A firm that rents service robots to hotels needs a four-tray delivery robot. Staff load meals and linen, choose rooms on a screen, and the robot drives there alone. Units go from hotel to hotel, are bumped by trolleys, kicked, wiped down wet and spilled on. They come back scuffed, and the depot must renew outer panels quickly. Corridors are narrow, with carpet edges, door sills and short ramps. Staff must be able to roll a stopped robot away by hand, also after a low-battery shutdown.

The maker assembles small service machines. It has no welders, and can't paint plastic to a visible finish. Volume is 2,000 a year.

| Need | Target or limit |
|---|---|
| Payload | 10 kg on each tray |
| Load size per tray | 400 × 450 mm, 130 mm high |
| Tray heights | 300 to 950 mm |
| Width × depth × height | 600 × 600 × 1,400 mm at most |
| Turning on the spot | within an 800 mm circle |
| Empty mass | 75 kg at most |
| Speed | 1 m/s |
| Stop from full speed, dry level floor | within 0.4 m, loaded or empty |
| Dry ramps | 5°, held without power |
| Sills | 10 mm |
| Running time | 14 h a charge |
| Hand load on a tray's edge | 100 N, 3 mm sag at most |
| Touch at the low front | sensed at 30 N or less |
| Emergency stop | category 1, IEC 60204-1 |
| Side panel exchange | 10 minutes |
| Spilled glass on a tray | electrics stay dry |

It must fit the firm's 48 V chargers: a dock whose two contacts meet the back at 116 and 138 mm above the floor, and a 2.3 m lead, 7 mm thick with a 5.5 × 2.5 mm barrel plug, that travels on the robot.

# The design

**What the hotel asks of the wheels**

I allow 63 kg for the robot, so 103 kg loaded, or 1,010 N. On a 5° ramp that pulls back with 1,010 × sin 5° = 88 N. With about 20 N of rolling drag, each of two driven wheels of 165 mm needs 54 N × 0.0825 m = 4.5 N m, at 116 rpm for 1 m/s.

**Where to put the axle**

Two wheels that differ in speed turn the robot without steering gear. With the axle at the front and castors behind, the rear corners would sweep a circle of about 1,000 mm, and the limit is 800. With the axle in the middle the circle is about 700 mm. That needs castors at both ends, so I use four, with twin 75 mm wheels.

Six wheels on a rigid chassis would leave the driven ones hanging at a sill. Each driven wheel therefore sits on a sprung arm with 12 mm of travel each way.

**Hub motors on low-pivoted arms**

A geared motor in line with the wheel has 47 mm between the arm and the edge of the floor plate's opening. Beyond that the plate lies only 13.5 mm above the axle's centre. A bought hub motor avoids this: 6.5 N m rated, 15 N m peak, two 6003 bearings and a 5 N m spring brake.

The spring gives 140 N. Levers of 126 and 110 mm turn that into 160 N at the tyre, and the wheel's own weight brings it to about 200 N. The arm pivots 110 mm ahead of the axle and 38 mm above the floor, so 38/110 = 0.345 of the thrust adds to the tyre load when driving forward and comes off it when braking.

- Braking, at a friction of 0.6: 120 / (1 + 0.345 × 0.6) = 99 N a tyre. The loaded robot slows at 1.9 m/s² and stops in 0.26 m.
- Driving forward: 120 / (1 − 0.345 × 0.6) = 151 N a tyre, or 12.5 N m, within the peak. A 75 mm castor on a 10 mm edge needs 0.93 of its load. For a row that is (1,010 − 2 × 252) / 2 × 0.93 = 235 N, against 302 N.

The arm is milled aluminium 6061. Its pivot bracket is a sawn aluminium extrusion.

**Two pillars, open at both ends**

A single column behind the trays would carry each 10 kg load at a lever of about 270 mm. Four corner posts remove the overhang, but add two pillars to cover, clean and knock against. I choose one pillar at each side. The tray beams then lie within 53 mm of the trays' middle.

Each upright is a 20 × 60 mm aluminium box with 4 mm walls. Its worst load is a push at the head, and with the castors trailing outward the loaded robot tips at about 1,010 × 0.207 / 1.2 = 174 N. At the upper bolts that is 84 N m an upright, or 13 MPa across the drilled section. Five extruded beams make the pair a ladder.

**Keeping a tray's edge level**

The rear edge of the lowest carrier stands 270 mm behind its screws. A flat 2 mm aluminium sheet, 396 mm wide, would sag 35 mm there under 100 N. Two folded ridges, 9.5 mm high, bring that to about 0.6 mm. The PC-ABS tray lies on them, with 13 mm rims at the sides and back. With no rim at the front, the silicone mat alone would have to hold loads at 0.2 g of braking, and a spill can make it slip. So the front has a rim too, but of 6 mm: 13 mm would leave a 130 mm load only 1 mm under the beam on its way in.

Trays stand 176 mm apart, from 336 to 864 mm. Under a beam, 144 mm stays free.

**A chassis without welds**

A 6 mm steel floor plate and a folded 4 mm upper plate are held apart by four turned posts. Side rails and upper plate take the uprights, with shims in a nominal 1 mm gap. Laser cutting and bending suit 2,000 a year and need no stamping tools. The steel is zinc plated, or powder coated where it shows in the slit.

**Covers that take kicks**

The covers are moulded ABS, coloured through, with 3 mm walls. Thermoformed covers would need their bosses bonded on. Each base side cover has three snap studs and one screw in view. Steel tongues back the lower cover's skirt, so that a kick doesn't lever it off.

**Seeing first, touching last**

A lidar scans at 181 mm through a slit. Two depth cameras look forward and up, and a third looks down at the floor ahead. A camera in the head reads ceiling labels.

The PC-ABS bumper is screwed to a 6 mm S355 bar on two guide bolts 176 mm apart. Its springs hold 9 N each at rest. After 2 mm, when the switches trip, they give 2 × (8.8 + 2 × 0.55) = 20 N. The switches are held closed, so a broken wire also stops the robot.

**Supply, stop and cables**

A mean draw of 40 W over 14 h takes 560 Wh. A 48 V, 12 Ah pack has 576 Wh when new, but at 80% capacity it would last only 11.5 h, so I buy one of 18 Ah, with 864 Wh. Its 52 cells of the 21700 size, 13 in series by 4, need 4.5 Ah each. At 21.3 × 71 mm they lie seven abreast, two deep and four high, which takes 149 × 142 × 85 mm of a case of 160 × 150 × 92 mm. Four of the 56 places stay free for the protection board and the sockets. The computer, touch panel, sensors, castors and dampers are bought too.

The stop button has two channels. One makes the drives brake and then cuts them off; the other drops the supply relays after 1.5 s. A yellow rocker at the back lifts the wheel brakes straight from the pack.

Power and stop wires climb behind the left upright, and the data cable behind the right, each on six ties. Each motor lead has a 140 mm slack loop beside its arm.

**Building and opening it**

Castors, rails and bumper go on the floor plate first. Each motor, arm and spring comes up from below as one unit. Battery, boards and lidar follow, then the upper plate with the nose cameras, the nose and the hood. Pillars, beams and head shell are built as a ladder on the bench, lowered on and shimmed. The face, dark panels, deck, white covers and trays close it.

To change the battery, the depot removes the lowest tray, its carrier, the deck and the battery box.

**Check against the brief**

- Payload: met, 10 kg a tray. At the lowest tray's rear edge it loads each M5 beam screw with 100 × 318 / (4 × 16) = 497 N, or 25 MPa on the upright's wall, which yields at about 170 MPa.
- Load size: met; about 440 × 500 mm with rounded corners behind the front notch, 144 mm high.
- Tray heights: met, 336 to 864 mm.
- Size: met, 534 × 546 × 1,246 mm.
- Turning circle: met, about 700 mm.
- Mass: met, 63 kg.
- Speed: met, 1 m/s; 4.5 N m needed on the ramp, 6.5 rated.
- Stopping: to be tested. 0.26 m loaded; 0.31 m empty, where braking is held to 1.6 m/s² to keep the castors down.
- Ramp: met. The brakes hold 2 × 5 / 0.0825 = 121 N against 88 N. Wet ramps are excluded.
- Sill: to be tested; the margin depends on tyre friction. Backward it is missed when loaded: 2 × 99 = 198 N against (1,010 − 2 × 166) / 2 × 0.93 = 315 N, so the robot can't back off a sill. Spring load and castor size must be worked out anew, together with the ballast.
- Running time: to be tested; 48 × 18 / 40 = 21.6 h when new, and 48 × 18 × 0.8 / 40 = 17.3 h at 80% capacity, which leaves 48 × 18 × 0.8 / 14 − 40 = 9 W for an error in the guessed 40 W and for the draw of the safety-rated scanner named below.
- Tray edge: to be tested; 0.6 mm from the carrier alone. The beam's end screws must hold by friction: a slip of 0.15 mm in their 5.3 mm holes, 16 mm from the beam's middle, would show as 0.15 × 318 / 16 = 3 mm at the edge. The tightening torque for that grip has still to be worked out.
- Touch: missed in the outer 28 mm at each side; elsewhere to be tested for guide friction; 20 N from the springs.
- Emergency stop: to be tested; the circuit is laid out for category 1.
- Panel exchange: to be tested. The base's side covers have one screw each, pillar covers eight.
- Spills: to be tested. A 5 mm lip surrounds the opening under the deck. Wet wiping needs a test too, at the open vents of head and rear cover.
- Charging by lead: met. The socket fits the plug, and the lead is coiled on the front.
- Charging at the dock: to be tested. The contact bars lie at 116 and 138 mm. They are 14 mm thick, to stand 1 mm past the skirt below them; bars of 10 mm would lie about 3 mm behind it, out of reach of a flat dock.
- Rolling by hand: not shown after the robot's shutdown at 40 V, where the 48 V brakes get at most 40 / 48 = 83% of their voltage, and the motor's maker must say whether they lift; missed once the pack itself has cut out at 36 V, because the brakes then stay closed. The yellow rocker needs a small reserve battery, kept charged, for both brakes. It must give 2 × 10 W at 48 V; its place and its charging circuit have still to be worked out.

The weak spots are my trade-offs. The sprung wheels take 400 N of the empty robot's 618 N. With the brakes closed and the castors trailing inward, a push of about 218 × 0.167 / 1.2 = 30 N at the head lifts a castor row, or sideways 218 × 0.148 / 1.2 = 27 N. Less than 618 × 0.167 / 1.2 = 86 N tips the robot over, because its sprung wheels let it lean first. The castors must stand further apart both ways, on a base up to 600 mm deep and wide that still turns within 800 mm, with low ballast within the 75 kg limit; a push test must show how much, and ballast makes sills harder. The bumper works only at creeping speed; from 1 m/s the lidar and cameras must stop the robot. That needs a safety-rated scanner acting straight on the drives, perhaps behind a taller slit. The bumper also leaves the outer 28 mm at each side unsensed, and must reach across the full width, for which its ends and the lower side covers have to be worked out anew. Changing the battery is slow.

The model that follows doesn't have four changes yet: the reserve battery for the brakes, the castors' new size and wider spacing with ballast and spring load to match, the safety-rated scanner and the full-width bumper. All of them hold up its release.

design.py (build123d, millimetres) builds the pieces and their assembly, and ends with product, the parts list, where each made piece names the folder of its shop programs. Its other words: bodies: what moves as one, the first standing still; joins: how the copies of a body hold; joints: a tree, each at 0 in the pose drawn; stops: copies that meet at the end of a range; loops: pins that close a linkage; followers: pushed along until they touch; rolls: how it runs on the floor; springs: their two ends; order: each copy with the way it comes from, and how far; show: about six seconds of the product at work; along: threaded on before the wire is fixed; carries: the load of its use; yearly: how many are made in a year; spec: the ratings, loads, sizes and flows of such a product; drives: what moves each axis; tools: tool points with their payload; harnesses: wires and cables with their ends, holds and runs, cut to length. Part 1 of 4:

FILE: design.py
"""Four-tray hotel delivery robot. The front is -y, +x is the robot's left, the origin lies on the floor between the drive wheels."""

import math
from functools import cache

from build123d import *


X, Y, Z = Vector(1, 0, 0), Vector(0, 1, 0), Vector(0, 0, 1)
SIDES = (1, -1)
WALL = 3  # moulded covers
DRAFT = 1
CLEAR = {2: 2.4, 3: 3.4, 4: 4.5, 5: 5.5, 6: 6.6, 8: 9}  # clearance holes
PITCH = {2: 0.4, 3: 0.5, 4: 0.7, 5: 0.8, 6: 1, 8: 1.25}
BOSS_D, PILOT_D, PIN_DRAFT = 8.4, 3.5, 0.6  # for 4.2 thread-forming screws
INSERT_BOSS_D, INSERT_HOLE, INSERT_D, INSERT_L = 10, 5.08, 5, 8  # M4 heat-set inserts for a hole of 5, drawn without their knurl
SMALL_BOSS_D, SMALL_PILOT_D = 6, 2.35  # for 2.9 thread-forming screws
SLIM_BOSS_D, SLIM_PILOT_D, SLIM_DRAFT = 5.8, 2.5, 0.5  # the same behind a face that shows: the root wall is 1.8, 0.6 of the skin
RIB_T = 1.3  # at its edge; 1.8 at most at its root
EYE_BOSS_D, EYE_PILOT_D = 5, 1.85  # for 2.2 thread-forming screws
CLINCH = {3: (4.2, 6.3, 1.5), 4: (5.4, 7.9, 2), 5: (6.4, 8.7, 2), 6: (8.7, 11, 4)}  # self-clinching nuts: hole, body, height

# Base, in plan and in height
BASE_X, BASE_Y, BASE_R = 265, 263.5, 68
CROWN_ANGLE, CROWN_R = 4, 1500
SKIRT_Z, SKIRT_TOP = 32, 80
SKIRT_FLARE = [(SKIRT_Z, 5), (44, 9), (56, 8), (68, 4), (SKIRT_TOP, 0)]  # z, how far it stands out
BUMPER_FLARE = [(SKIRT_Z, 11, 16), (44, 14, 20), (56, 13, 18), (68, 7, 10), (SKIRT_TOP, 0, 0)]  # z; how far it leads the front panel in the middle, at the corners
BUMPER_X, BUMPER_KNEE = 237.5, 218.5  # its ends slide inside the white covers
SLIT_LOW, SLIT_HIGH, SLIT_END = 169, 193, -120
LIP_R = 8
REAR_DRAFT = 5  # the sides close in toward the back
BASE_TOP, WELL_Z = 303, 280
SHOULDER = [(SLIT_HIGH, 0, 0, 0), (221, 2, 2, 1.5), (249, 8, 6, 4), (276, 24, 14, 10), (BASE_TOP, 50, 30, 22)]  # z; set-back in front, behind, at the rear corners
NOSE_FOOT, NOSE_BROW = (-275, 222), -200  # the sloping facet runs from this y, z up to this y
HOOD_SEAM = -40
DECK_W, DECK_D, DECK_H, DECK_Y = 400, 380, 18, -8
HATCH, UPSTAND, UPSTAND_T = (280, 320, 30, 0, 12), 5, 2.4  # service opening under the deck, and the lip that keeps spills out of it
DECK_SCREWS = [(s * 160, y) for s in SIDES for y in (-150, -95, 30, 145)]
POCKET_X, POCKET_W, POCKET_Y, POCKET_Z, POCKET_LEAN = 62, 76, -226, 242, 35
PANE_T = 1.5  # depth windows
LIGHT_X, LIGHT_Z, LIGHT_W, LIGHT_H, LIGHT_SET = 152, 213, 68, 17, 1.3
CLEAT_X, CORD_Z, CORD_D = 174, 124, 7
CLEAT_SCREWS = [(-18.6, s * 5) for s in SIDES]

# Sides: outlines as y, z, corner radius. The white covers rise from the seam plane to their crown.
SEAM_X, FLANK_X, SIDE_X, LINER_X = 241, 264, 267, 226
PILLAR_TOP = 1102
FLANK_RIM = [(-233, SLIT_HIGH, 6), (-229, 254, 90), (-173, 312, 70), (-35, PILLAR_TOP, 78), (141, PILLAR_TOP, 22), (40, 306, 58), (190, 304, 26), (208, SLIT_HIGH, 6)]
FLANK_CROWN = [(-178, 199, 4), (-175, 246, 70), (-140, 300, 90), (-4, 1082, 56), (116, 1082, 12), (10, 272, 80), (170, 270, 18), (194, 199, 4)]
FLANK_SEAM = [(-200, 298), (-70, 303), (80, 348)]  # an arc through these
PILLAR_PANEL = [(-108, 400, 20), (6, 1050, 40), (102, 1074, 10), (27, 490, 60)]
HAUNCH = [(-112, 201, 4), (-22, 266, 60), (165, 266, 16), (188, 201, 4)]
LINER_RIM = [(-184, 303.5, 4), (-168, 338, 70), (-35, PILLAR_TOP, 78), (141, PILLAR_TOP, 22), (45, 346, 50), (92, 303.5, 4)]
LOWER_RIM = [(-231, SLIT_LOW, 14), (-231, 76, 24), (-186, 30, 16), (136, 30, 20), (192, 118, 90), (204, SLIT_LOW, 8)]
PILLAR_SCREWS = [(-128, 410), (22, 410), (-88, 630), (52, 630), (-58, 810), (76, 810), (-24, 990), (100, 990)]
UPPER_STUDS = [(-150, 237), (40, 237), (155, 237)]
LOWER_STUDS = [(-140, 140), (0, 140), (140, 140)]
SIDE_SCREW, UPPER_SCREW = (-182, 86), (-165, 272)
SIDE_WELL_D, SIDE_WELL_WALL = 9, 1.8
STUD_COLLAR, STUD_HOLE, STUD_SLOT = 18, 6.2, 8.2  # the middle stud of a cover locates it, the others sit in slots
STUD_SCREW_D, STUD_SCREW_L = 2.9, 7  # the stud's steel end

# Trays
TRAY_W, TRAY_D, TRAY_R, TRAY_EDGE, TRAY_RIM, TRAY_FRONT_RIM = 450, 530, 62, 9, 13, 6  # loads pass over the front rim, under the next beam
TRAY_NOTCH = (68, 90, 20)  # half width at its root and at its mouth, depth
TRAY_LEVELS = [336 + 176 * k for k in range(4)]
MAT_T, MAT_INSET, TRAY_SEAT = 1.5, 5.2, 14
RIM_CAPS, RIM_CAP_D = [(-162, 0), (-92, 2), (112, 2), (182, 0)], 8  # y, z; the round screw caps of the side rims are moulded on
TRAY_SCREWS = [(s * 180, y) for s in SIDES for y in (-200, 200)]

# Frame of the pillars
UPRIGHT_X, UPRIGHT_T, UPRIGHT_W, UPRIGHT_WALL = 236, 20, 60, 4
UPRIGHT_LEAN, UPRIGHT_Y, UPRIGHT_FOOT, UPRIGHT_TOP = 8, -81, 112, 1088
SHIM, SHIM_T = (48, 20, 3), 1  # the uprights pass the chassis with this gap; shims of 0.5, 1 or 1.5 are chosen to fill it
FRAME_X = UPRIGHT_X - SHIM_T
BOSS_X = FRAME_X + STUD_COLLAR  # the ends of the white covers' bosses
FOOT_PAD, FOOT_PAD_OUT, FOOT_SCREWS = (16, 64, 6), 1.5, (-20, 21)  # an upright stands on its pad, and the heads of the pad's screws locate its bore
BEAM_W, BEAM_H, BEAM_PORTS = 50, 16, 32
CARRIER, CARRIER_T = (396, 470, 24), 2
RIDGE_FEET, RIDGE_H = (16, 146), TRAY_SEAT - MAT_T - WALL  # a ridge to each side of the carrier's middle reaches up to the tray's floor
BEAM_LEVELS = [z - TRAY_SEAT - CARRIER_T - BEAM_H / 2 for z in TRAY_LEVELS] + [UPRIGHT_TOP - BEAM_H / 2]
LINER_LEVELS = (400, 760, 960)

# Head
HEAD_W, HEAD_H, HEAD_R, HEAD_Z = 444, 192, 60, 1150
FACE_Y, FACE_LEAN, BEZEL_DEPTH, HEAD_BACK = -50, 16, 46, 142
WINDOW_W, WINDOW_H, WINDOW_R, WINDOW_T = 404, 162, 48, 2
MASK_T = 0.5  # the part of that thickness which is the black film behind the pane
EYE_X, EYE_UP, DOT_D = 76, 8, 4.5
DOT_COLUMNS, DOT_ROWS = [8.5 * (i - 3) for i in range(7)], [7 * (j - 3.5) for j in range(8)]
DOTS = [(u, v) for v in DOT_ROWS for u in DOT_COLUMNS if (abs(u), abs(v)) != (DOT_COLUMNS[-1], DOT_ROWS[-1])]
BACK_OUTLINE = (400, 142, 40, 0, -4)  # the flat of the head's back: width, height, radius, offsets
SKULL_ROWS = [(0, 0), (0.4, 0.13), (0.8, 0.52), (1, 1)]
BACK_Z = 1140  # middle of the touch screen
WEB_Y = -17  # front of the head bracket
BEZEL_BOSSES = [(s * 170, WEB_Y - standoff, z) for s in SIDES for z, standoff in ((1122, 25), (1198, 0))]
BEZEL_SCREWS = [(x, z) for x, _, z in BEZEL_BOSSES]
TIE_RODS = [(s * 142, BACK_Z + k * 38) for s in SIDES for k in SIDES]
SCREEN_SCREWS = [(s * 90, BACK_Z + k * 40) for s in SIDES for k in SIDES]
SPEAKER_X, STOP_X = 118, 157
CEILING_Y = 44
MIC_AT, PINHOLE_AT = (34, 1158), (118, 1160)
HEAD_VENTS = [(108, 1184), (108, 1191)]
HEAD_SEAM_Z, HEAD_SEAM_W, HEAD_SEAM_DEPTH = 1148, 1.2, 0.6  # the seam along each side is a groove
NECK_GAP = (24, 100, 1071, 1089)  # y and z of the way from pillar to head

# Rear cover and panel fixings
SERVICE_Y, SERVICE_T = 256, 2.4
PANEL_Y, FRONT_PANEL_Y = 234, -226  # the faces of the rear and the front brackets
PANEL_X, FRONT_PANEL_X = 100, 112  # the front brackets' screws pass beside the bumper bracket
PANEL_FIXINGS, FRONT_FIXINGS = ([(s * x, z) for s in SIDES for z in (124, 148)] for x in (PANEL_X, FRONT_PANEL_X))
DOCK_LEVELS, DOCK_SCREW_X = (116, 138), 22
SWITCH_AT, RELEASE_AT, SOCKET_AT = (58, 138), (-58, 138), (-58, 114)
BAR_Y, BAR_T, BUMPER_TRAVEL = -238, 6, 8  # it trips after 2; the rubber buffers give 3 more after this travel
BAR_FOOT, BAR_TOP, BAR_BEND_R = 35, 93, 13.5
BAR_WING = [(113, BAR_FOOT, 3), (115, 57, 10), (134, 73, 30), (152, 78, 30), (186, 78, 30), (206, 71, 30), (219, 58, 5), (222, 53, 3), (232, 53, 3),
            (232, 65, 3), (208, 80, 5), (200, BAR_TOP, 5)]  # x, z, radius: it arches over a castor into the bumper's corner
BUMPER_BOSSES = [(48, 63, 23, BAR_FOOT + 2), (107, 63, 20, BAR_FOOT + 2), (226, 60, 10.6, 48)]  # x, z, depth of the pilot, foot of the rib under it
BUMPER_SCREWS = [(s * x, z) for s in SIDES for x, z, *_ in BUMPER_BOSSES]

# Chassis
FLOOR_UNDER, FLOOR_T = 96, 6
FLOOR = FLOOR_UNDER + FLOOR_T
FLOOR_Y = 237
UPPER_UNDER, FRAME_T, THIN_T = 258, 4, 2
UPPER = UPPER_UNDER + FRAME_T
POST_D, POSTS = 20, [(s * x, y) for s in SIDES for x, y in ((108, -100), (216, 128))]
RAIL_SCREW_X, RAIL_SCREWS = 248, (-140, -28, 28, 140)
TONGUE_Y, TONGUE_W, TONGUE_FOOT, TONGUE_R = 80, 30, 42, 5  # two tongues hang from each side rail and back the skirt of its lower cover
UPRIGHT_BOLTS, UPRIGHT_BOLT_Y = (138, 237), 14  # heights; to each side of the upright's middle
LONG_STANDOFF, STANDOFF_STUD = 60, {3: 5, 4: 8}  # the M3 studs end inside the floor plate, short of what lies under it
SCAN_STANDOFFS = [(s * x, y) for s in SIDES for x, y in ((184, -222), (76, -134))]
SENSOR_STANDOFFS = [(s * x, y) for s in SIDES for x, y in ((208, -166), (112, -136))]
SENSOR_TOP = UPPER_UNDER - LONG_STANDOFF
BRACKET_SCREW_IN, BRACKET_SCREW_X = 19, 8
FRONT_BRACKET_H, REAR_BRACKET_H = 56, 87
TAB_SCREW_X, TAB_SCREW_Y = 220, 6
BAND_T, BAND_Z = 1.5, (SLIT_LOW + SLIT_HIGH) / 2
BAND_STANDOFF, BAND_FLAT_X = 15, PANEL_X + 12  # the flat of the band's back lies on a standoff on each rear bracket
BAND_Y, BAND_FIXINGS = PANEL_Y + BAND_STANDOFF, [(s * PANEL_X, BAND_Z) for s in SIDES]
BEAM_ROWS, HEAD_SCREW_X = 36, 166  # carriers and head are screwed to their beams in two rows
CARRIER_SCREWS = [(x, k * BEAM_ROWS / 2) for x in (-156, 0, 156) for k in SIDES]
CHEEK_X, CHEEK_FOOT = 184, 28  # the head bracket's side walls

# Drive and suspension
TRACK, WHEEL_D, TYRE_W = 394, 165, 46
AXLE_D, AXLE_FLATS, AXLE_END = 17, 14, 66
ARCH_W, ARCH_L, ARCH_H, ARCH_WALL = 56.4, 194, 86, 2
ARCH_SCREW_X, ARCH_SCREW_Y = 17, 105
ARM_X, ARM_T = 146, 22
PIVOT, LOWER_EYE, UPPER_EYE = (-110, 38), (0, 112), (-35, 232)  # y, z; the low pivot turns only 0.35 of the tyre's thrust into lift
PIN_D, BUSH_D, EYE_BOLT_D, EYE_BUSH_D = 12, 14, 8, 10
ARM_SWING = 6.3
LUG_Z, CAP_SCREW_Y, CAP_W, CAP_L, CAP_T = 76, 17, 20, 52, 10
ARM_OUTLINE = [(-121, 27, 10), (-100, 27, 12), (-36, LUG_Z, 12), (26, LUG_Z, 2), (26, 100, 12), (10, 125, 13), (-10, 125, 13), (-121, 44, 10)]
FORK_T, FORK_L, FORK_RISE, FORK_SCREW_Y = 3, 36, 26, 10
PIVOT_GAP, DAMPER_GAP = ARM_T + 2.6, 23.8
HANGER_Y, HANGER_CHEEK, HANGER_BRIDGE, HANGER_H, HANGER_SCREWS = -103, 6, 18, 70, 24  # the pivot bracket hangs under the floor plate
DAMPER_L, DAMPER_FREE, DAMPER_RUBBER = math.dist(LOWER_EYE, UPPER_EYE), 13.9, 8  # free stroke each way; then a rubber ring of this length takes the blow
SPRING_FOOT, SPRING_L, SPRING_D, SPRING_WIRE = 29, 70, 38, 3.5
SPIGOT_D, SEAT_D, GLAND_T = 30, 40, 4
BUMP_RUBBER = SPRING_FOOT + 3  # places along the damper, from its lower eye
GLAND = BUMP_RUBBER + DAMPER_RUBBER + DAMPER_FREE
DROOP_RUBBER = GLAND + GLAND_T + DAMPER_FREE
PISTON = DROOP_RUBBER + DAMPER_RUBBER
CASTORS = [(s * 168, k * 187) for s in SIDES for k in SIDES]
CASTOR_D, CASTOR_W, CASTOR_TRAIL, CASTOR_HOLES = 75, 54, 20, (70, 46)
BUFFER_X, BUFFER_D, BUFFER_H = 66, 20, 15
GUIDE_X, GUIDE_Z, GUIDE_T, GUIDE_H, GUIDE_SCREW_X = 88, 46, 32, 22, 30  # the guides lie level with the bumper's nose
BUMPER_SPRING_L, BUMPER_SPRING_D, BUMPER_SPRING_WIRE = BUMPER_TRAVEL + BUFFER_H, 11.5, 0.8
ANGLE_Y, ANGLE_T, ANGLE_W = BAR_Y + BUMPER_SPRING_L, 5, 2 * GUIDE_X + 24  # the bumper bracket
ANGLE_SCREWS = [(x, -184) for x in (-80, 0, 80)]  # low heads, which the hooks pass as the bar goes in
GUIDE_Y = ANGLE_Y + ANGLE_T + GUIDE_T / 2
GUIDE_SLOT = (10, 8.2)  # longer than the bolt is thick, so that the bumper can rock
TRIP_X, TRIP_Y, TRIP_HOLES, TRIP_PRESSED = 52, -176, 9.5, 10.72
TRIP_HINGE, TRIP_LEVER, TRIP_ANGLE = (-8.6, 7.6, 3.2), 34, 5  # as held, the lever's tip has 2.4 of overtravel left
TRIP_PLATE, TRIP_SLOTS, TRIP_SLOT_Y, TRIP_SETTING = (26, 36, 3, 0, 12), 12, 22, 1.5  # the plate under a switch is set by so much each way
TRIP_Z = FLOOR + FRAME_T
EAR_X, EAR_W, EAR_Z, LUG_BEHIND = 144, 12, 110, 4.4
HOOK_X, HOOK_W = 71, 9  # a hook meets its lever between the guide bolts, where the bar can only move backward, and 9 beside the switch's case

# Battery, boards and sensors
BATTERY, BATTERY_Y, BATTERY_SOCKET_Z = (160, 150, 92), 5, 66
BATTERY_DATA_X, COMPUTER_Y = -24, 27  # the computer lies behind the lowest cross beam, so that it lifts out with the box
PAD, PAD_T = (110, 120, 8), 6
BOX_TOP = FLOOR + BATTERY[2] + 4 + THIN_T  # the pad is squeezed to 4
BOX_SCREWS = [(s * 60, BATTERY_Y + k * (BATTERY[1] / 2 + 14)) for s in SIDES for k in SIDES]
COMPUTER, COMPUTER_SCREWS = (120, 100, 36), [(s * 68, COMPUTER_Y + k * 35) for s in SIDES for k in SIDES]
LIDAR_Y, LIDAR_HOLES, LIDAR_RISE = -198, 48, 30
CAMERA_BACK, CAMERA_HOLES = 22, 45
CAMERA_FOOT_SCREWS = [(s * 80, -238) for s in SIDES] + [(s * 20, -192) for s in SIDES]  # of the nose cameras' bracket, of the floor camera's
FLOOR_CAMERA_AT, FLOOR_CAMERA_DIP = (-221, 205), 35  # it looks out through the slit, and sees the floor from 0.1 to 1.5 m ahead of the bumper
LAMP_Y, LAMP_FOOT_Y, LAMP_FOOT_X = -237, -224, 14
BOARD_T, BOARD_RISE = 1.6, 12
BOARDS = {"power": (150, 90, 140, 80), "drive": (100, 94, 90, 84), "head": (84, 64, 74, 54), "lamp": (64, 16, 54, 0), "eye": (76, 62, 66, 0)}  # length, width, hole spacings
BOARD_HOLES = dict.fromkeys(BOARDS, 3.2) | {"eye": 2.5}
POWER_AT, DRIVE_AT, HEAD_BOARD_Z = (0, 163), (150, 151), 1146
TIE_D, TIE_L = 8, HEAD_BACK - WALL - WEB_Y - THIN_T
SHELF_Z, CEILING_WINDOW_Z = 1218, 1242.2
DOCK = (70, 10, 14)  # the bars stand 1 past the skirt


# ---------------------------------------------------------------- drawing aids


def tan(degrees):
    return math.tan(math.radians(degrees))


def across(x):
    """The plane at x, drawn in y and z."""
    return Plane.YZ.offset(x)


def facing(y):
    """The plane at y, drawn in x and z."""
    return Plane.XZ.offset(-y)


def level(z):
    return Plane.XY.offset(z)


def oblong(w, h, r, u=0, v=0):
    return [(u + a * w / 2, v + b * h / 2, r) for a, b in ((-1, -1), (1, -1), (1, 1), (-1, 1))]


def wedges(corners):
    """For each corner: its point, the ways to its neighbours, half its angle, its radius."""
    points = [Vector(u, v) for u, v, _ in corners]
    for k, p in enumerate(points):
        a, b = (points[k - 1] - p).normalized(), (points[(k + 1) % len(points)] - p).normalized()
        yield p, a, b, math.acos(a.dot(b)) / 2, corners[k][2]


def outline(corners, plane=Plane.XY):
    """A closed wire of lines and arcs through corners (u, v, radius)."""
    turns = [(p + a * r / math.tan(h), p + (a + b).normalized() * (r / math.sin(h) - r), p + b * r / math.tan(h), r) for p, a, b, h, r in wedges(corners)]
    edges = []
    for (start, middle, end, r), following in zip(turns, turns[1:] + turns[:1]):
        edges += [Edge.make_three_point_arc(start, middle, end)] if r else []
        edges.append(Edge.make_line(end, following[0]))
    return plane.from_local_coords(Wire(edges))


def inset(corners, by):
    """The same outline, moved inward."""
    hand = math.copysign(1, sum(a[0] * b[1] - a[1] * b[0] for a, b in zip(corners, corners[1:] + corners[:1])))
    moved = []
    for p, a, b, half, r in wedges(corners):
        step = by * hand * math.copysign(1, b.cross(a).Z)
        q = p + (a + b).normalized() * step / math.sin(half)
        moved.append((q.X, q.Y, max(r - step, 1) if r else 0))
    return moved


def prism(corners, plane, length):
    return Solid.extrude(Face(outline(corners, plane)), plane.z_dir * length)


def tapered(corners, plane, length, angle=DRAFT):
    """A prism that narrows away from its plane."""
    return Solid.make_loft([outline(corners, plane), outline(inset(corners, abs(length) * tan(angle)), plane.offset(length))], ruled=True)


def blend(rim, crown, foot, top, rows):
    """A body from the outline rim on the plane foot to the outline crown on the plane top; a row says how far it has risen and closed in."""
    wires = []
    for rise, close in rows:
        plane = Plane(foot.origin + (top.origin - foot.origin) * rise, foot.x_dir, foot.z_dir + (top.z_dir - foot.z_dir) * rise)
        upright = foot.z_dir.dot(top.z_dir) / plane.z_dir.dot(top.z_dir)  # a section that leans less is as much lower
        corners = [[p + (q - p) * close for p, q in zip(a, b)] for a, b in zip(rim, crown)]
        wires.append(outline([(u, v * upright, r) for u, v, r in corners], plane))
    return Solid.make_loft(wires)


def pillow(rim, crown, foot, top, start=20):
    """A blend that rounds over like a quarter ellipse."""
    first, last = math.radians(start), math.radians(85)
    turns = [first + (last - first) * k / 5 for k in range(6)]
    return blend(rim, crown, foot, top, [((math.sin(turn) - math.sin(first)) / (math.sin(last) - math.sin(first)),
                                          (math.cos(first) - math.cos(turn)) / (math.cos(first) - math.cos(last))) for turn in turns])


def rod(at, way, d, length, draft=0):
    """A round boss, pin or hole from a point; with draft it narrows on its way."""
    plane = Plane(Vector(at), z_dir=Vector(way))
    return Solid.make_cone(d / 2, d / 2 - length * tan(draft), length, plane) if draft else Solid.make_cylinder(d / 2, length, plane)


def block(x0, x1, y0, y1, z0, z1):
    return Solid.make_box(abs(x1 - x0), abs(y1 - y0), abs(z1 - z0), Plane((min(x0, x1), min(y0, y1), min(z0, z1))))


def slim_boss(at, way, gussets):
    """A boss from its end into the wall; those that carry a stud have four gussets."""
    plane = Plane(Vector(at), Z, way)
    blades = [Solid.make_loft([outline(oblong(*size[::turn], 0), plane.offset(depth)) for size, depth in (((4.4, RIB_T), 1), ((17, RIB_T + 0.3), 14))], ruled=True) for turn in SIDES]
    return [rod(at, way, SLIM_BOSS_D, 14, -SLIM_DRAFT)] + blades * gussets


def moulding(skin, room):
    """A moulded piece: its outer body less the room that the core leaves."""
    with BuildPart() as piece:
        add(skin)
        add(room, mode=Mode.SUBTRACT)
    return piece.part


def other_hand(part):
    with BuildPart() as piece:
        mirror(part, about=Plane.YZ)
    return piece.part


def upright_y(z):
    """The middle of an upright at a height."""
    return UPRIGHT_Y + (z - UPRIGHT_FOOT) * tan(UPRIGHT_LEAN)


def plan(by=0, front=0, rear=0, narrow=0):
    """The base from above: a rounded square with a crowned front and back."""
    corner = BASE_Y - BASE_X * tan(CROWN_ANGLE)
    return inset([(-BASE_X, front - corner, BASE_R), (0, front - BASE_Y, CROWN_R), (BASE_X, front - corner, BASE_R),
                  (BASE_X - narrow, corner - rear, BASE_R), (0, BASE_Y - rear, CROWN_R), (narrow - BASE_X, corner - rear, BASE_R)], by)


def on_front(x, z, back=0):
    """The plane that touches the base's front at x, z; its normal points out."""
    turn = math.copysign(CROWN_ANGLE, x)
    return Plane((x, abs(x) * tan(CROWN_ANGLE) - BASE_Y + back, z), X.rotate(Axis.Z, turn), (-Y).rotate(Axis.Z, turn))


def pocket_plane(x, depth=0):
    """The leaning back wall of a sensor pocket, at the middle of its window."""
    return Plane((x, POCKET_Y + 16 * tan(POCKET_LEAN), POCKET_Z + 16), X, (-Y).rotate(Axis.X, -POCKET_LEAN)).offset(-depth)


def floor_camera_plane():
    """The back of the camera that watches the floor."""
    return Plane((0, *FLOOR_CAMERA_AT), X, (-Y).rotate(Axis.X, FLOOR_CAMERA_DIP))


def face_plane(behind=0):
    """The leaning plane of the face, moved back along y."""
    return Plane((0, FACE_Y + behind, HEAD_Z), X, (-Y).rotate(Axis.X, -FACE_LEAN))


# ---------------------------------------------------------------- side covers and pillars


@cache
def flank(wall):
    """Pillar cover and upper side cover as one body; with a wall, the room inside."""
    with BuildPart() as body:
        add(pillow(inset(FLANK_RIM, wall), inset(FLANK_CROWN, wall * 0.6), across(SEAM_X - wall / 6), across(FLANK_X - wall)))
        for panel in (PILLAR_PANEL, HAUNCH):
            add(tapered(inset(panel, wall / 6), across(FLANK_X - wall), SIDE_X - FLANK_X, 78))
    return body.part


def beyond_seam(side):
    """What lies above (1) or below (-1) the seam between pillar cover and side cover."""
    wires = []
    for x, gap in ((SEAM_X - 2, 0.2), (SIDE_X + 2, 0.7)):
        arc = [Vector(x, y, z - side * gap) for y, z in FLANK_SEAM]
        far = [arc[2], Vector(x, 300, arc[2].Z), Vector(x, 300, 300 + side * 900), Vector(x, -300, 300 + side * 900), Vector(x, -300, arc[0].Z), arc[0]]
        wires.append(Wire([Edge.make_three_point_arc(*arc), *(Edge.make_line(a, b) for a, b in zip(far, far[1:]))]))
    return Solid.make_loft(wires, ruled=True)


def upright_notch(z):
    """Where an upright passes a cover's rim at the slit"""
    return tapered(oblong(UPRIGHT_W + 6, 20, 1, upright_y(z), z), across(SEAM_X - 0.5), UPRIGHT_X + UPRIGHT_T + 1 - SEAM_X, 3)


def side_well(at):
    """The well of a screw in view in a side cover: its body, and its bore with the screw's hole."""
    floor = Vector(SEAM_X, *at)
    return rod(floor, X, SIDE_WELL_D + 2 * SIDE_WELL_WALL - 2 * WALL * tan(2), 30, -2), [rod(floor + X * WALL, X, SIDE_WELL_D, 30, -2), rod(floor, X, CLEAR[5], WALL)]


def pilot_depth(at):
    """A pilot goes down to the back of the wall, so that the skin under it is no thicker than elsewhere."""
    back = max(point.X for point, _ in flank(WALL).find_intersection_points(Axis((BOSS_X, *at), X)))
    return max(round(back - BOSS_X, 1), 7.1)


def flank_form(side, bosses, screws=()):
    wells = [side_well(at) for at in screws]
    with BuildPart() as skin:
        add(flank(0))
        add([beyond_seam(-side)] + [solid for _, bore in wells for solid in bore], mode=Mode.SUBTRACT)
    with BuildPart() as room:
        add([flank(WALL), upright_notch(SLIT_HIGH)])
        add([well for well, _ in wells] + [solid for at in bosses for solid in slim_boss((BOSS_X, *at), X, side < 0)], mode=Mode.SUBTRACT)
        add([rod((BOSS_X, *at), X, SLIM_PILOT_D, pilot_depth(at), SLIM_DRAFT) for at in bosses])
    return skin.part, room.part


def pillar_cover_form():
    return flank_form(1, PILLAR_SCREWS)


def upper_cover_form():
    return flank_form(-1, UPPER_STUDS, [UPPER_SCREW])


@cache
def make_left_pillar_cover():
    return moulding(*pillar_cover_form())


def make_right_pillar_cover():
    return other_hand(make_left_pillar_cover())


@cache
def make_left_upper_cover():
    return moulding(*upper_cover_form())


def make_right_upper_cover():
    return other_hand(make_left_upper_cover())


def lower_cover_form():
    well, bore = side_well(SIDE_SCREW)
    with BuildPart() as skin:
        add(pillow(LOWER_RIM, inset(LOWER_RIM, 5), across(SEAM_X), across(SIDE_X)))
        add(prism(plan(-2.5), level(0), 200), mode=Mode.INTERSECT)
        add(bore, mode=Mode.SUBTRACT)
    with BuildPart() as room:
        add(pillow(inset(LOWER_RIM, WALL), inset(LOWER_RIM, 7), across(SEAM_X - 0.5), across(SIDE_X - WALL)))
        add(prism(plan(WALL - 2.5), level(0), 200), mode=Mode.INTERSECT)
        add(upright_notch(SLIT_LOW))
        add([well] + [solid for at in LOWER_STUDS for solid in slim_boss((BOSS_X, *at), X, True)], mode=Mode.SUBTRACT)
        add([rod((BOSS_X, *at), X, SLIM_PILOT_D, SIDE_X - WALL - BOSS_X, SLIM_DRAFT) for at in LOWER_STUDS])
    return skin.part, room.part


@cache
def make_left_lower_cover():
    return moulding(*lower_cover_form())


def make_right_lower_cover():
    return other_hand(make_left_lower_cover())


def neck(wall):
    """The shoulder that grows from a liner into the head."""
    rows = [(LINER_X + 4, -14, 124, 1012, 1096, 44), (205, 0, 117, 1046, 1094.5, 24), (168, 8, 112, 1073, 1093, 8)]
    return Solid.make_loft([outline(inset([(y0, z0 + wall / 2, r), (y1, z0 + wall / 2, r), (y1, z1, 10), (y0 + 12, z1, r * 0.6 + 3)], wall), across(x + wall / 6 * (x > LINER_X)))
                            for x, y0, y1, z0, z1, r in rows])


def liner_wells():
    """Screw wells that reach the cover's bosses and the upright: the body of each, and its bore with the screw's hole."""
    wells = [(Vector(BOSS_X, y, z), 7, 4) for y, z in PILLAR_SCREWS] + [(Vector(UPRIGHT_X, upright_y(z), z), 9, CLEAR[5]) for z in LINER_LEVELS]
    return [(rod(at, -X, bore + 4, at.X - LINER_X - 1, -2), [rod(at - X * WALL, -X, bore, at.X - LINER_X, -2), rod(at, -X, hole, WALL)]) for at, bore, hole in wells]


def liner_form():
    wells = liner_wells()
    with BuildPart() as skin:
        add(pillow(LINER_RIM, inset(LINER_RIM, 4), across(SEAM_X), across(LINER_X)))
        add([neck(0)] + [body for body, _ in wells])
        add(skull(-0.7), mode=Mode.SUBTRACT)
        add([tapered(oblong(BEAM_W + 1, BEAM_H + 1, 1, upright_y(z), z), across(LINER_X + WALL + 1), -6, 3) for z in BEAM_LEVELS[1:4]], mode=Mode.SUBTRACT)
        add(tapered(oblong(UPRIGHT_W + 6, 2 * BEAM_H + 1, 1, upright_y(BASE_TOP), BEAM_LEVELS[0] - BEAM_H / 2), across(SEAM_X + 1), -18, -DRAFT), mode=Mode.SUBTRACT)
        add([solid for _, bore in wells for solid in bore], mode=Mode.SUBTRACT)
    with BuildPart() as room:
        add(pillow(inset(LINER_RIM, WALL), inset(LINER_RIM, 6), across(SEAM_X + 0.5), across(LINER_X + WALL)))
        add(neck(WALL))
        add([body for body, _ in wells], mode=Mode.SUBTRACT)
    return skin.part, room.part


@cache
def make_left_pillar_liner():
    return moulding(*liner_form())


def make_right_pillar_liner():
    return other_hand(make_left_pillar_liner())


# ---------------------------------------------------------------- base covers


@cache
def upper_hull(wall):
    """Nose and rear hood as one body, scooped into a well between the pillars."""
    rows = [(z - wall / 6 * (z == SLIT_HIGH), front * (1 + wall / 100), rear * (1 + wall / 150), narrow) for z, front, rear, narrow in SHOULDER]
    trough = lambda y, x, z, r: outline(oblong(2 * (x + wall), 300, r + wall, 0, z + 150), facing(y))
    with BuildPart() as body:
        add(Solid.make_loft([outline(plan(wall, *back), level(z)) for z, *back in rows]))
        add(Solid.make_loft([trough(NOSE_FOOT[0] + wall / 3, 250, NOSE_FOOT[1] - wall, 96), trough(NOSE_BROW + wall / 3, LINER_X, WELL_Z - wall, 25),
                             trough(280, LINER_X, WELL_Z - wall, 25)], ruled=True), mode=Mode.SUBTRACT)
        if wall:
            split(bisect_by=level(BASE_TOP - wall), keep=Keep.BOTTOM)
    return body.part


def pocket(x, wall):
    """The recess of a depth camera, open forward and upward."""
    def row(up, less=0):
        back, half = POCKET_Y + up * tan(POCKET_LEAN) + wall / math.cos(math.radians(POCKET_LEAN)), POCKET_W / 2 + wall + up * tan(8) - less
        return outline([(x - half + 16, -275, 8), (x + half - 16, -275, 8), (x + half, back, 10 + wall - less / 2), (x - half, back, 10 + wall - less / 2)], level(POCKET_Z + up))
    with BuildPart() as body:
        add(Solid.make_loft([row(-wall, 7 + wall / 2), row(2 - wall * 0.7, 2.5), row(7 - wall / 3), row(50)], ruled=True))
    return body.part


def hood_skin(y0, y1, width):
    with BuildPart() as skin:
        add(upper_hull(0))
        lips = [inset(oblong(*HATCH), -UPSTAND_T), oblong(2 * LINER_X - 8, 2 * UPSTAND_T, 0, 0, HOOD_SEAM)]  # round the opening and along the seam
        add([tapered(lip, level(WELL_Z - 1), UPSTAND + 1) for lip in lips] + [rod((x, y, WELL_Z - 1), Z, 11, UPSTAND + 1, DRAFT) for x, y in DECK_SCREWS])
        add(tapered(oblong(width, y1 - y0, 0, 0, (y0 + y1) / 2), level(SLIT_HIGH - 1), 120, 0.6), mode=Mode.INTERSECT)
        add(tapered(oblong(*HATCH), level(WELL_Z - 10), 20, -0.6), mode=Mode.SUBTRACT)
        for s in SIDES:  # way for the uprights and their cables
            add(tapered(oblong(20, UPRIGHT_W + 36, 2, s * (UPRIGHT_X + 9), upright_y(BASE_TOP) + 13), level(BASE_TOP - 6), 10, -DRAFT), mode=Mode.SUBTRACT)
    return skin.part


def light_opening(side):
    return tapered(inset(oblong(LIGHT_W, LIGHT_H, LIGHT_H / 2 - 0.6), 6 * tan(7) - 0.08), on_front(side * LIGHT_X, LIGHT_Z, LIGHT_SET).offset(-6), 60, -7)


def nose_form(lights=True):
    with BuildPart() as skin:
        add(hood_skin(-300, HOOD_SEAM + 0.6, 2 * SEAM_X - 0.4))
        for s in SIDES:
            add(pocket(s * POCKET_X, 0), mode=Mode.SUBTRACT)
            middle = pocket_plane(s * POCKET_X).origin
            add(tapered(oblong(50, 11, 3, middle.X, middle.Y + 1), level(POCKET_Z + 1), 40, -DRAFT), mode=Mode.SUBTRACT)
            if lights:
                add(light_opening(s), mode=Mode.SUBTRACT)
        add([rod((x, y, WELL_Z + UPSTAND), -Z, CLEAR[5], 10, PIN_DRAFT) for x, y in DECK_SCREWS if y < HOOD_SEAM], mode=Mode.SUBTRACT)
    with BuildPart() as room:
        add(upper_hull(WALL))
        add([pocket(s * POCKET_X, WALL) for s in SIDES], mode=Mode.SUBTRACT)
    return skin.part, room.part


def make_nose():
    return moulding(*nose_form())


def rear_hood_form():
    shoulder, foot = inset(FLANK_RIM, -0.8)[-2:]
    edge = [(-100, 100, 0), (-100, shoulder[1], 0), shoulder, (*foot[:2], 0), (foot[0] + 16, 100, 0)]
    flanks = [prism(edge, across(s * (SEAM_X - 0.4)), s * 40) for s in SIDES]  # where the white covers lie
    with BuildPart() as skin:
        add(hood_skin(HOOD_SEAM - 0.6, 300, 600))
        add([rod((x, y, WELL_Z + UPSTAND), -Z, CLEAR[5], 10, PIN_DRAFT) for x, y in DECK_SCREWS if y > HOOD_SEAM], mode=Mode.SUBTRACT)
    with BuildPart() as room:
        add([upper_hull(WALL), *flanks])
    return skin.part, room.part


def make_rear_hood():
    return moulding(*rear_hood_form())


def deck_form():
    rim = oblong(DECK_W, DECK_D, 60, 0, DECK_Y)
    with BuildPart() as skin:
        add(pillow(rim, inset(rim, 5), level(0), level(DECK_H)))
        add([rod((x, y, UPSTAND + WALL), Z, 10, DECK_H, -2) for x, y in DECK_SCREWS], mode=Mode.SUBTRACT)
        add([rod((x, y, UPSTAND), Z, CLEAR[5], WALL) for x, y in DECK_SCREWS], mode=Mode.SUBTRACT)
    with BuildPart() as room:
        add(pillow(inset(rim, WALL), inset(rim, 7), level(-0.5), level(DECK_H - WALL)))
        add([rod((x, y, UPSTAND), Z, 15, DECK_H, -2) for x, y in DECK_SCREWS], mode=Mode.SUBTRACT)
        add(tapered(oblong(DECK_W + 10, 2 * UPSTAND_T + 2.4, 0, 0, HOOD_SEAM), level(-0.5), UPSTAND + 1, 5))  # bridges the lips of the seam
    return skin.part, room.part


def make_deck():
    return moulding(*deck_form())


def waist(wall, foot):
    """The upright wall of the base under the slit, rolled in at its top."""
    with BuildPart() as body:
        add(prism(plan(wall, narrow=REAR_DRAFT), level(foot), SLIT_LOW - LIP_R - foot))
        add(pillow(plan(wall, narrow=REAR_DRAFT), plan(LIP_R, narrow=REAR_DRAFT), level(SLIT_LOW - LIP_R), level(SLIT_LOW - wall), start=5))
        if wall:
            add(prism(plan(LIP_R - 1, narrow=REAR_DRAFT), level(SLIT_LOW - 10), 70))
    return body.part


def skirt(wall):
    """The flare at the foot of the base."""
    with BuildPart() as body:
        add(Solid.make_loft([outline(plan(wall - out / 5, -0.8 * out, -0.8 * out, REAR_DRAFT), level(z)) for z, out in SKIRT_FLARE]))
        if wall:
            extrude(body.faces().sort_by(Axis.Z)[0], amount=60)
    return body.part


def front_panel_form():
    cleat_holes = [on_front(s * CLEAT_X, CORD_Z) * Pos(s * u, v) for s in SIDES for u, v in CLEAT_SCREWS]
    with BuildPart() as skin:
        add(waist(0, SKIRT_TOP + 1))
        add(tapered(oblong(2 * SEAM_X, 400, 0), facing(-210), 80), mode=Mode.INTERSECT)
        add([rod(at.position - Y, Y, 3.6, 6) for at in map(Location, cleat_holes)], mode=Mode.SUBTRACT)
    with BuildPart() as room:
        add(waist(WALL, 20))
        add([solid for x, z in FRONT_FIXINGS for solid in slim_boss((x, FRONT_PANEL_Y - STUD_COLLAR, z), -Y, True)], mode=Mode.SUBTRACT)
        add([rod((x, FRONT_PANEL_Y - STUD_COLLAR, z), -Y, SLIM_PILOT_D, 8.6, SLIM_DRAFT) for x, z in FRONT_FIXINGS])
    return skin.part, room.part


def make_front_panel():
    return moulding(*front_panel_form())


def fender(wall):
    """The front of the skirt, which leads cord and trays."""
    def row(z, middle, corner):
        knee = BUMPER_KNEE * tan(CROWN_ANGLE) - BASE_Y - corner
        side = [(BUMPER_KNEE, knee, BASE_R), (BUMPER_X, knee + 12, 8), (BUMPER_X + 1.5, -150, 0)]
        return outline(inset([(0, -BASE_Y - middle, CROWN_R), *side, *((-x, y, r) for x, y, r in side[::-1])], wall), level(z))
    with BuildPart() as body:
        add(Solid.make_loft([row(*flare) for flare in BUMPER_FLARE]))
        if wall:
            add([Solid.extrude(Face(row(*BUMPER_FLARE[k])), way * 60) for k, way in ((0, -Z), (-1, Z))])
    return body.part


def bumper_form():
    (y0, z0, _), (y1, z1, _) = LOWER_RIM[1:3]
    with BuildPart() as skin:
        add(fender(0))
        split(bisect_by=facing(y1 + 10), keep=Keep.TOP)
    with BuildPart() as room:
        add(fender(WALL))
        add(prism([(0, z1 - 50, 0), (y1 + 56, z1 - 50, 0), (y0 - 2, z0 + 10, 0), (y0 - 2, 140, 0), (0, 140, 0)], across(-320), 640))
        add([rod((x, BAR_Y - BAR_T, z), -Y, BOSS_D, 32, -0.6) for x, z in BUMPER_SCREWS], mode=Mode.SUBTRACT)
        ribs = [oblong(RIB_T, z - foot, 0, s * x, (z + foot) / 2) for s in SIDES for x, z, _, foot in BUMPER_BOSSES]  # they prop the nose on the bar
        add([tapered(rib, facing(BAR_Y - BAR_T), 36, -0.5) for rib in ribs], mode=Mode.SUBTRACT)
        add([rod((s * x, BAR_Y - BAR_T, z), -Y, PILOT_D, depth, PIN_DRAFT) for s in SIDES for x, z, depth, _ in BUMPER_BOSSES])
    return skin.part, room.part


def make_bumper():
    return moulding(*bumper_form())


def rear_cover_form():
    edge = inset(LOWER_RIM, -0.8)[3:]  # it ends at the white covers
    service = oblong(160, 56, 10, 0, 128)  # flat for dock contacts, socket and switches
    with BuildPart() as skin:
        add([skirt(0), waist(0, SKIRT_TOP)])
        split(bisect_by=facing(edge[0][0] - 2), keep=Keep.BOTTOM)
        add(tapered(service, facing(SERVICE_Y), -8, -20), mode=Mode.SUBTRACT)
        holes = [(*SWITCH_AT, 20), (*RELEASE_AT, 20), (*SOCKET_AT, 12.2)] + [(s * DOCK_SCREW_X, z, CLEAR[3] if s else 8) for s in (-1, 0, 1) for z in DOCK_LEVELS]
        add([rod((x, SERVICE_Y, z), -Y, d, 5) for x, z, d in holes], mode=Mode.SUBTRACT)
        add([rod((x, PANEL_Y + WALL, z), Y, 9, 30, -2) for x, z in PANEL_FIXINGS], mode=Mode.SUBTRACT)
        add([rod((x, PANEL_Y - 1, z), Y, CLEAR[5], 5) for x, z in PANEL_FIXINGS], mode=Mode.SUBTRACT)
        vents = [oblong(3, 40, 1.2, s * (126 + 9 * k), 128) for s in SIDES for k in range(7)]
        add([tapered(vent, facing(245), -14, -2) for vent in vents], mode=Mode.SUBTRACT)
    with BuildPart() as room:
        add([skirt(WALL), waist(WALL, SKIRT_TOP)])
        add(prism([(0, -20, 0), (edge[0][0], -20, 0), (*edge[0][:2], 0), edge[1], (*edge[2][:2], 0), (edge[2][0], 220, 0), (0, 220, 0)], across(-320), 640))
        add(tapered(inset(service, -2), facing(SERVICE_Y - SERVICE_T), -8, -20), mode=Mode.SUBTRACT)
        add([rod((x, PANEL_Y, z), Y, 14, 30, -2) for x, z in PANEL_FIXINGS], mode=Mode.SUBTRACT)
    return skin.part, room.part


def make_rear_cover():
    return moulding(*rear_cover_form())


def make_light_lens():
    rim = oblong(LIGHT_W, LIGHT_H, LIGHT_H / 2 - 0.6)
    with BuildPart() as skin:
        add(tapered(rim, level(0), -2.5, 7))
        add(tapered(rim, level(0), 1, 45))
    return skin.part


def make_depth_window():
    with BuildPart() as pane:
        with BuildSketch():
            RectangleRounded(56, 30, 4)
        extrude(amount=PANE_T)
    return pane.part


def cord_cleat_form():
    """A hook, open outward: the lead is wound round the two roots, and each turn is pulled in past a bead."""
    rim = oblong(46, 26, 4)
    root = [(-23, -13, 4), (-15, -13, 4), (-11.4, -5, 10), (-11.4, 5, 10), (-15, 13, 4), (-23, 13, 4)]
    with BuildPart() as skin:
        add(pillow(rim, inset(rim, 2), level(0), level(CORD_D + 2.2), 6))
    with BuildPart() as room:
        add([prism(rim, level(-0.5), 0.5), tapered(inset(root, 1.8), level(-0.5), CORD_D + 0.5, 4)])
        add(tapered([(-18.3, -20, 0), (30, -20, 0), (30, 20, 0), (-18.3, 20, 0), root[3], root[2]], level(-0.5), CORD_D + 0.5, 3))
        add(tapered(oblong(3.4, 8, 0, 13), level(CORD_D), -1, 45), mode=Mode.SUBTRACT)
        add([rod((x, y, 0), Z, SMALL_BOSS_D, 10, -1) for x, y in CLEAT_SCREWS], mode=Mode.SUBTRACT)
        add([rod((x, y, 0), Z, SMALL_PILOT_D, 7.4) for x, y in CLEAT_SCREWS])
    return skin.part, room.part


def make_cord_cleat():
    return moulding(*cord_cleat_form())


def make_charging_lead():
    """The lead as it is stowed: three turns in the cleats, its plug lying across the coil, a tie below."""
    def lying(x, z, lift=0):
        crown = CROWN_R * math.sin(math.radians(CROWN_ANGLE))
        back = abs(x) if abs(x) > crown else (x * x + crown * crown) / (2 * crown)
        return Vector(x, back * tan(CROWN_ANGLE) - BASE_Y - CORD_D / 2 - 0.1 - lift, CORD_Z + z)

    centre, stations = CLEAT_X - 31, []  # stations: x, z, and the way that the lead runs there
    for k in (1, 0, -1):
        r = 31 + k * (CORD_D + 0.4)
        half = [(20, -r, 0), (centre, -r, 0), (centre + r, 0, 90), (centre, r, 180), (60, r, 180)]
        stations += half + [(-x, -z, way + 180) for x, z, way in half]
    stations += [(20, -15.5, 8), (100, 6, 20)]
    points = [lying(x, z) for x, z, _ in stations]
    ways = [(lying(x + math.cos(math.radians(a)), z + math.sin(math.radians(a))) - lying(x, z)).normalized() for x, z, a in stations]
    path = Wire([Edge.make_spline(points[k:k + 2], ways[k:k + 2]) for k in range(len(points) - 1)])
    with BuildPart() as lead:
        with BuildSketch(Plane(points[0], z_dir=ways[0])):
            Circle(CORD_D / 2)
        sweep(path=path)
        plug = Plane(points[-1] - Y * 1.8, ways[-1], -Y.rotate(Axis.Z, CROWN_ANGLE))
        add(prism(oblong(34, 14, 3, 14), plug.offset(-4.5), 9))
        add(rod(plug.origin + plug.x_dir * 30, plug.x_dir, 5.5, 12))
        add(prism(oblong(9, 34, 2, 28, CORD_Z - 26.5), facing(lying(28, 0).Y + 2), 7))
    return lead.part


# ---------------------------------------------------------------- trays


def tray_outline():
    root, mouth, depth = TRAY_NOTCH
    first, *rest = oblong(TRAY_W, TRAY_D, TRAY_R)
    front = -TRAY_D / 2
    return [first, (-mouth, front, 24), (-root, front + depth, 20), (root, front + depth, 20), (mouth, front, 24), *rest]

def tray_form():
    """The top of the mat is z = 0."""
    rim = tray_outline()
    ramp = lambda a, b, high=TRAY_RIM: [(a - 24, 0, 0), (b + 24, 0, 0), (b, high, 8), (a, high, 8)]
    with BuildPart() as height:
        add(block(-300, 300, -300, 300, -20, 0))
        add(prism(ramp(-160, 180), across(-300), 600))  # side rims
        add(prism(ramp(-135, 135), facing(300), 60))  # back rim
        add(prism(ramp(-135, 135, TRAY_FRONT_RIM), facing(-230), 70))  # front rim, which follows the notch
    with BuildPart() as skin:
        add(tapered(rim, level(-TRAY_EDGE), 30, 1.5))
        add(tapered(inset(rim, 4.6), level(-MAT_T), 30, -1.5), mode=Mode.SUBTRACT)
        add(height.part, mode=Mode.INTERSECT)
        add(prism(oblong(400, 440, 10), level(-TRAY_SEAT), 7))
        add([rod((x, y, WALL - TRAY_SEAT), Z, 9, TRAY_SEAT, -2) for x, y in TRAY_SCREWS], mode=Mode.SUBTRACT)  # screw wells under the mat
        add([rod((x, y, -TRAY_SEAT), Z, CLEAR[5], WALL) for x, y in TRAY_SCREWS], mode=Mode.SUBTRACT)
    with BuildPart() as room:
        add(tapered(inset(rim, WALL), level(-TRAY_SEAT - 1), TRAY_SEAT + 1 - MAT_T - WALL, 1.5))
        ribs = [oblong(1.6, 380, 0, x) for x, _ in TRAY_SCREWS[::2]]  # they stand on the carrier's edges, and the floor lies on its ridges
        add([tapered(rib, level(-TRAY_SEAT), 11, -0.6) for rib in ribs], mode=Mode.SUBTRACT)
        add([rod((x, y, -TRAY_SEAT), Z, 13, 11, -2) for x, y in TRAY_SCREWS], mode=Mode.SUBTRACT)
    return skin.part, room.part


def rim_caps(side):
    """What a side core sinks into a tray's rim."""
    return [rod((side * (TRAY_W / 2 - 1.4), y, z), X * side, RIM_CAP_D, 12, -3) for y, z in RIM_CAPS]


def make_tray():
    with BuildPart() as tray:
        add(moulding(*tray_form()))
        add(rim_caps(1) + rim_caps(-1), mode=Mode.SUBTRACT)
    return tray.part


def make_tray_mat():
    with BuildPart() as mat:
        add(prism(inset(tray_outline(), MAT_INSET), level(0), MAT_T))
    return mat.part


# ---------------------------------------------------------------- head


def head_rim(wall):
    return inset(oblong(HEAD_W, HEAD_H / math.cos(math.radians(FACE_LEAN)), HEAD_R), wall)


@cache
def skull(wall):
    """The head behind its seam."""
    return blend(head_rim(wall), inset(oblong(*BACK_OUTLINE), wall * 0.7), face_plane(BEZEL_DEPTH - abs(wall) / 6), Plane((0, HEAD_BACK - wall, HEAD_Z), X, -Y), SKULL_ROWS)


def head_ports(side):
    """What a side core forms in the head shell: the way for beam and cables, a microphone port, a pinhole and two vents."""
    y0, y1, z0, z1 = NECK_GAP
    return [tapered(oblong(y1 - y0, z1 - z0, 2, (y0 + y1) / 2, (z0 + z1) / 2), across(side * 165), side * 110, -0.6), rod((side * 205, *MIC_AT), X * side, 7, 70, -DRAFT),
            rod((side * 200, *PINHOLE_AT), X * side, 4, 70, -DRAFT), *(tapered(oblong(16, 3, 1.2, *at), across(side * 195), side * 70, -0.6) for at in HEAD_VENTS)]


def head_screws():
    return pattern(2 * HEAD_SCREW_X, BEAM_ROWS, 0, upright_y(BEAM_LEVELS[4]))


def head_drillings():
    """Ceiling camera's window and the four holes that reach the head screws, as (from, way, d, depth)"""
    return [((0, CEILING_Y, HEAD_Z + HEAD_H / 2), -Z, 14, 16)] + [((x, y, HEAD_Z - HEAD_H / 2), Z, 10, 14) for x, y in head_screws()]


def head_shell_form():
    inside = HEAD_BACK - WALL
    with BuildPart() as seams:
        add([block(s * 190, s * HEAD_W, FACE_Y, HEAD_BACK + 1, HEAD_SEAM_Z - HEAD_SEAM_W / 2, HEAD_SEAM_Z + HEAD_SEAM_W / 2) for s in SIDES])
        add(skull(HEAD_SEAM_DEPTH), mode=Mode.SUBTRACT)
    with BuildPart() as skin:
        add(skull(0))
        add(seams.part, mode=Mode.SUBTRACT)
        add(prism(oblong(156, 88, 2, 0, BACK_Z), facing(HEAD_BACK), 5), mode=Mode.SUBTRACT)  # touch screen
        add([rod((x, HEAD_BACK, z), -Y, CLEAR[4], 5) for x, z in TIE_RODS] + [rod((STOP_X, HEAD_BACK, BACK_Z), -Y, 16.2, 5)], mode=Mode.SUBTRACT)
        slots = [oblong(28 - 3 * k * k, 2.5, 1, s * SPEAKER_X, BACK_Z + 6 * k) for s in SIDES for k in range(-2, 3)]
        add([prism(slot, facing(HEAD_BACK), 5) for slot in slots], mode=Mode.SUBTRACT)
    with BuildPart() as room:
        add(skull(WALL))
        add([rod((x, inside - 9, z), Y, SMALL_BOSS_D, 10, -1) for x, z in SCREEN_SCREWS], mode=Mode.SUBTRACT)
        add([rod((x, inside - 9, z), Y, SMALL_PILOT_D, 8.8, PIN_DRAFT) for x, z in SCREEN_SCREWS])
    return skin.part, room.part


def make_head_shell():
    with BuildPart() as shell:
        add(moulding(*head_shell_form()))
        add(head_ports(1) + head_ports(-1), mode=Mode.SUBTRACT)
        add([rod(*hole) for hole in head_drillings()], mode=Mode.SUBTRACT)
    return shell.part


def head_bezel_form():
    window = oblong(WINDOW_W, WINDOW_H, WINDOW_R)
    with BuildPart() as skin:
        add(pillow(head_rim(0), inset(window, -8), face_plane(BEZEL_DEPTH - 0.5), face_plane(1.5), start=12))
        add(tapered(inset(window, -7), face_plane(1.5), 1.5, 45))  # bead round the window
        add(tapered(inset(window, -0.3), face_plane().offset(-WINDOW_T), 4, -FACE_LEAN - 2), mode=Mode.SUBTRACT)
        eyes = [oblong(82, 74, 4, s * EYE_X, HEAD_Z + EYE_UP - 1) for s in SIDES]
        add([tapered(eye, facing(WEB_Y - 10), 50, -DRAFT) for eye in eyes], mode=Mode.SUBTRACT)
    with BuildPart() as room:
        add(pillow(head_rim(WALL), inset(window, -6), face_plane(BEZEL_DEPTH), face_plane(4.8), start=12))
        add([rod(at, -Y, INSERT_BOSS_D, 20, -0.6) for at in BEZEL_BOSSES], mode=Mode.SUBTRACT)
        add([rod((x, y, z), -Y, INSERT_HOLE, y - FACE_Y - 5 - (z - HEAD_Z) * tan(FACE_LEAN), PIN_DRAFT) for x, y, z in BEZEL_BOSSES])
    return skin.part, room.part


def make_head_bezel():
    return moulding(*head_bezel_form())


def make_face_window():
    with BuildPart() as pane:
        with BuildSketch():
            RectangleRounded(WINDOW_W, WINDOW_H, WINDOW_R)
        extrude(amount=WINDOW_T - MASK_T)
    return pane.part


def make_face_mask():
    """Black film on the back of the pane; the eyes shine through it."""
    with BuildPart() as film:
        with BuildSketch():
            RectangleRounded(WINDOW_W, WINDOW_H, WINDOW_R)
            with Locations([(s * EYE_X + u, EYE_UP + v) for s in SIDES for u, v in DOTS]):
                Circle(DOT_D / 2 + 0.2, mode=Mode.SUBTRACT)
        extrude(amount=MASK_T)
    return film.part


def make_eye_baffle():
    """Black foam with a cell for each LED, so that a lit dot leaves its neighbours dark"""
    with BuildPart() as baffle:
        with BuildSketch():
            RectangleRounded(60, 60, 4)
            with Locations(DOTS):
                Circle(DOT_D / 2, mode=Mode.SUBTRACT)
        extrude(amount=5)
    return baffle.part


def make_eye_light_guide():
    """52 diffusing dots on a plate; its front lies on the back of the face mask at z = 0."""
    with BuildPart() as guide:
        add(tapered(oblong(76, 66, 4), level(0), -2, 2))
        add([rod((u, v, 0), Z, DOT_D, MASK_T, 2) for u, v in DOTS])
        add([rod((s * BOARDS["eye"][2] / 2, 0, -2), -Z, EYE_BOSS_D, 5, 1) for s in SIDES])
        add([rod((s * BOARDS["eye"][2] / 2, 0, -7), Z, EYE_PILOT_D, 5.8) for s in SIDES], mode=Mode.SUBTRACT)
    return guide.part


# ---------------------------------------------------------------- drilled holes


def pattern(dx, dy, x=0, y=0):
    return list(dict.fromkeys((x + s * dx / 2, y + k * dy / 2) for s in SIDES for k in SIDES))


def tapped(at, way, size, thread, blind=False):
    """A tapped hole: right through a wall as thick as the thread is long, or blind."""
    return {"at": Vector(at), "way": way, "d": round(size - PITCH[size], 2), "tap": size, "thread": thread, "depth": thread + 3 * PITCH[size] * blind, "blind": blind}


def plain(at, way, d, depth, reamed=False):
    return {"at": Vector(at), "way": way, "d": d, "depth": depth, "reamed": reamed, "blind": False}


def clinched(at, way, size, sheet):
    """The hole of a self-clinching nut, from the screw's side of the sheet."""
    return plain(at, way, CLINCH[size][0], sheet)


def cutters(piece):
    return [rod(h["at"], h["way"], d, depth) for h in DRILLED[piece] for d, depth in ((h["d"], h["depth"]), (h.get("tap"), h.get("thread"))) if d]


def fork_holes(gap, d, fixing):
    return [plain((0, k * FORK_SCREW_Y, 0), Z, fixing, FORK_T) for k in SIDES] + [plain((gap / 2 + FORK_T, 0, FORK_RISE), -X, d, gap + 2 * FORK_T, reamed=True)]


def upright_frame(side):
    return Plane((side * (UPRIGHT_X + UPRIGHT_T / 2), UPRIGHT_Y, UPRIGHT_FOOT), X, Z.rotate(Axis.X, -UPRIGHT_LEAN))


def upright_holes(side):
    inner = lambda y, z: upright_frame(side).to_local_coords(Vector(side * UPRIGHT_X, y, z))
    outer = lambda y, z: inner(y, z) + X * side * UPRIGHT_T
    bolts = [(upright_y(z) + k * BEAM_PORTS / 2, z, 5, 10) for z in BEAM_LEVELS for k in SIDES] + [(upright_y(z) + k * UPRIGHT_BOLT_Y, z, 6, 12) for z in UPRIGHT_BOLTS for k in SIDES]
    return ([plain(inner(y, z), X * side, {5: 5.3, 6: CLEAR[6]}[size], UPRIGHT_WALL) for y, z, size, _ in bolts]
            + [plain(outer(y, z), -X * side, access, UPRIGHT_WALL) for y, z, _, access in bolts]
            + [tapped(inner(upright_y(z), z), X * side, 4, UPRIGHT_WALL) for z in LINER_LEVELS]
            + [tapped(outer(upright_y(BAND_Z) + k * UPRIGHT_BOLT_Y, BAND_Z), -X * side, 4, UPRIGHT_WALL) for k in SIDES])


PAD_SCREWS = [(s * (UPRIGHT_X + UPRIGHT_T / 2), UPRIGHT_Y + y) for s in SIDES for y in FOOT_SCREWS]
PIVOT_SCREWS = [p for s in SIDES for p in pattern(HANGER_SCREWS, HANGER_SCREWS, s * ARM_X, HANGER_Y)]
DAMPER_SCREWS = pattern(2 * ARM_X, 2 * FORK_SCREW_Y, 0, UPPER_EYE[0])
CASTOR_SCREWS = [p for at in CASTORS for p in pattern(*CASTOR_HOLES, *at)]
BOARD_STANDOFFS = pattern(*BOARDS["power"][2:], *POWER_AT) + [p for s in SIDES for p in pattern(*BOARDS["drive"][2:], s * DRIVE_AT[0], DRIVE_AT[1])]
LIDAR_STANDOFFS = pattern(LIDAR_HOLES, LIDAR_HOLES, 0, LIDAR_Y)
TRIP_SCREWS = [p for s in SIDES for p in pattern(TRIP_HOLES, 0, s * TRIP_X, TRIP_Y)]
TRIP_PLATE_SCREWS = [p for s in SIDES for p in pattern(TRIP_SLOTS, 0, s * TRIP_X, TRIP_Y + TRIP_SLOT_Y)]
ARCH_SCREWS = pattern(TRACK + 2 * ARCH_SCREW_X, 2 * ARCH_SCREW_Y)
HEAD_SCREWS = head_screws()
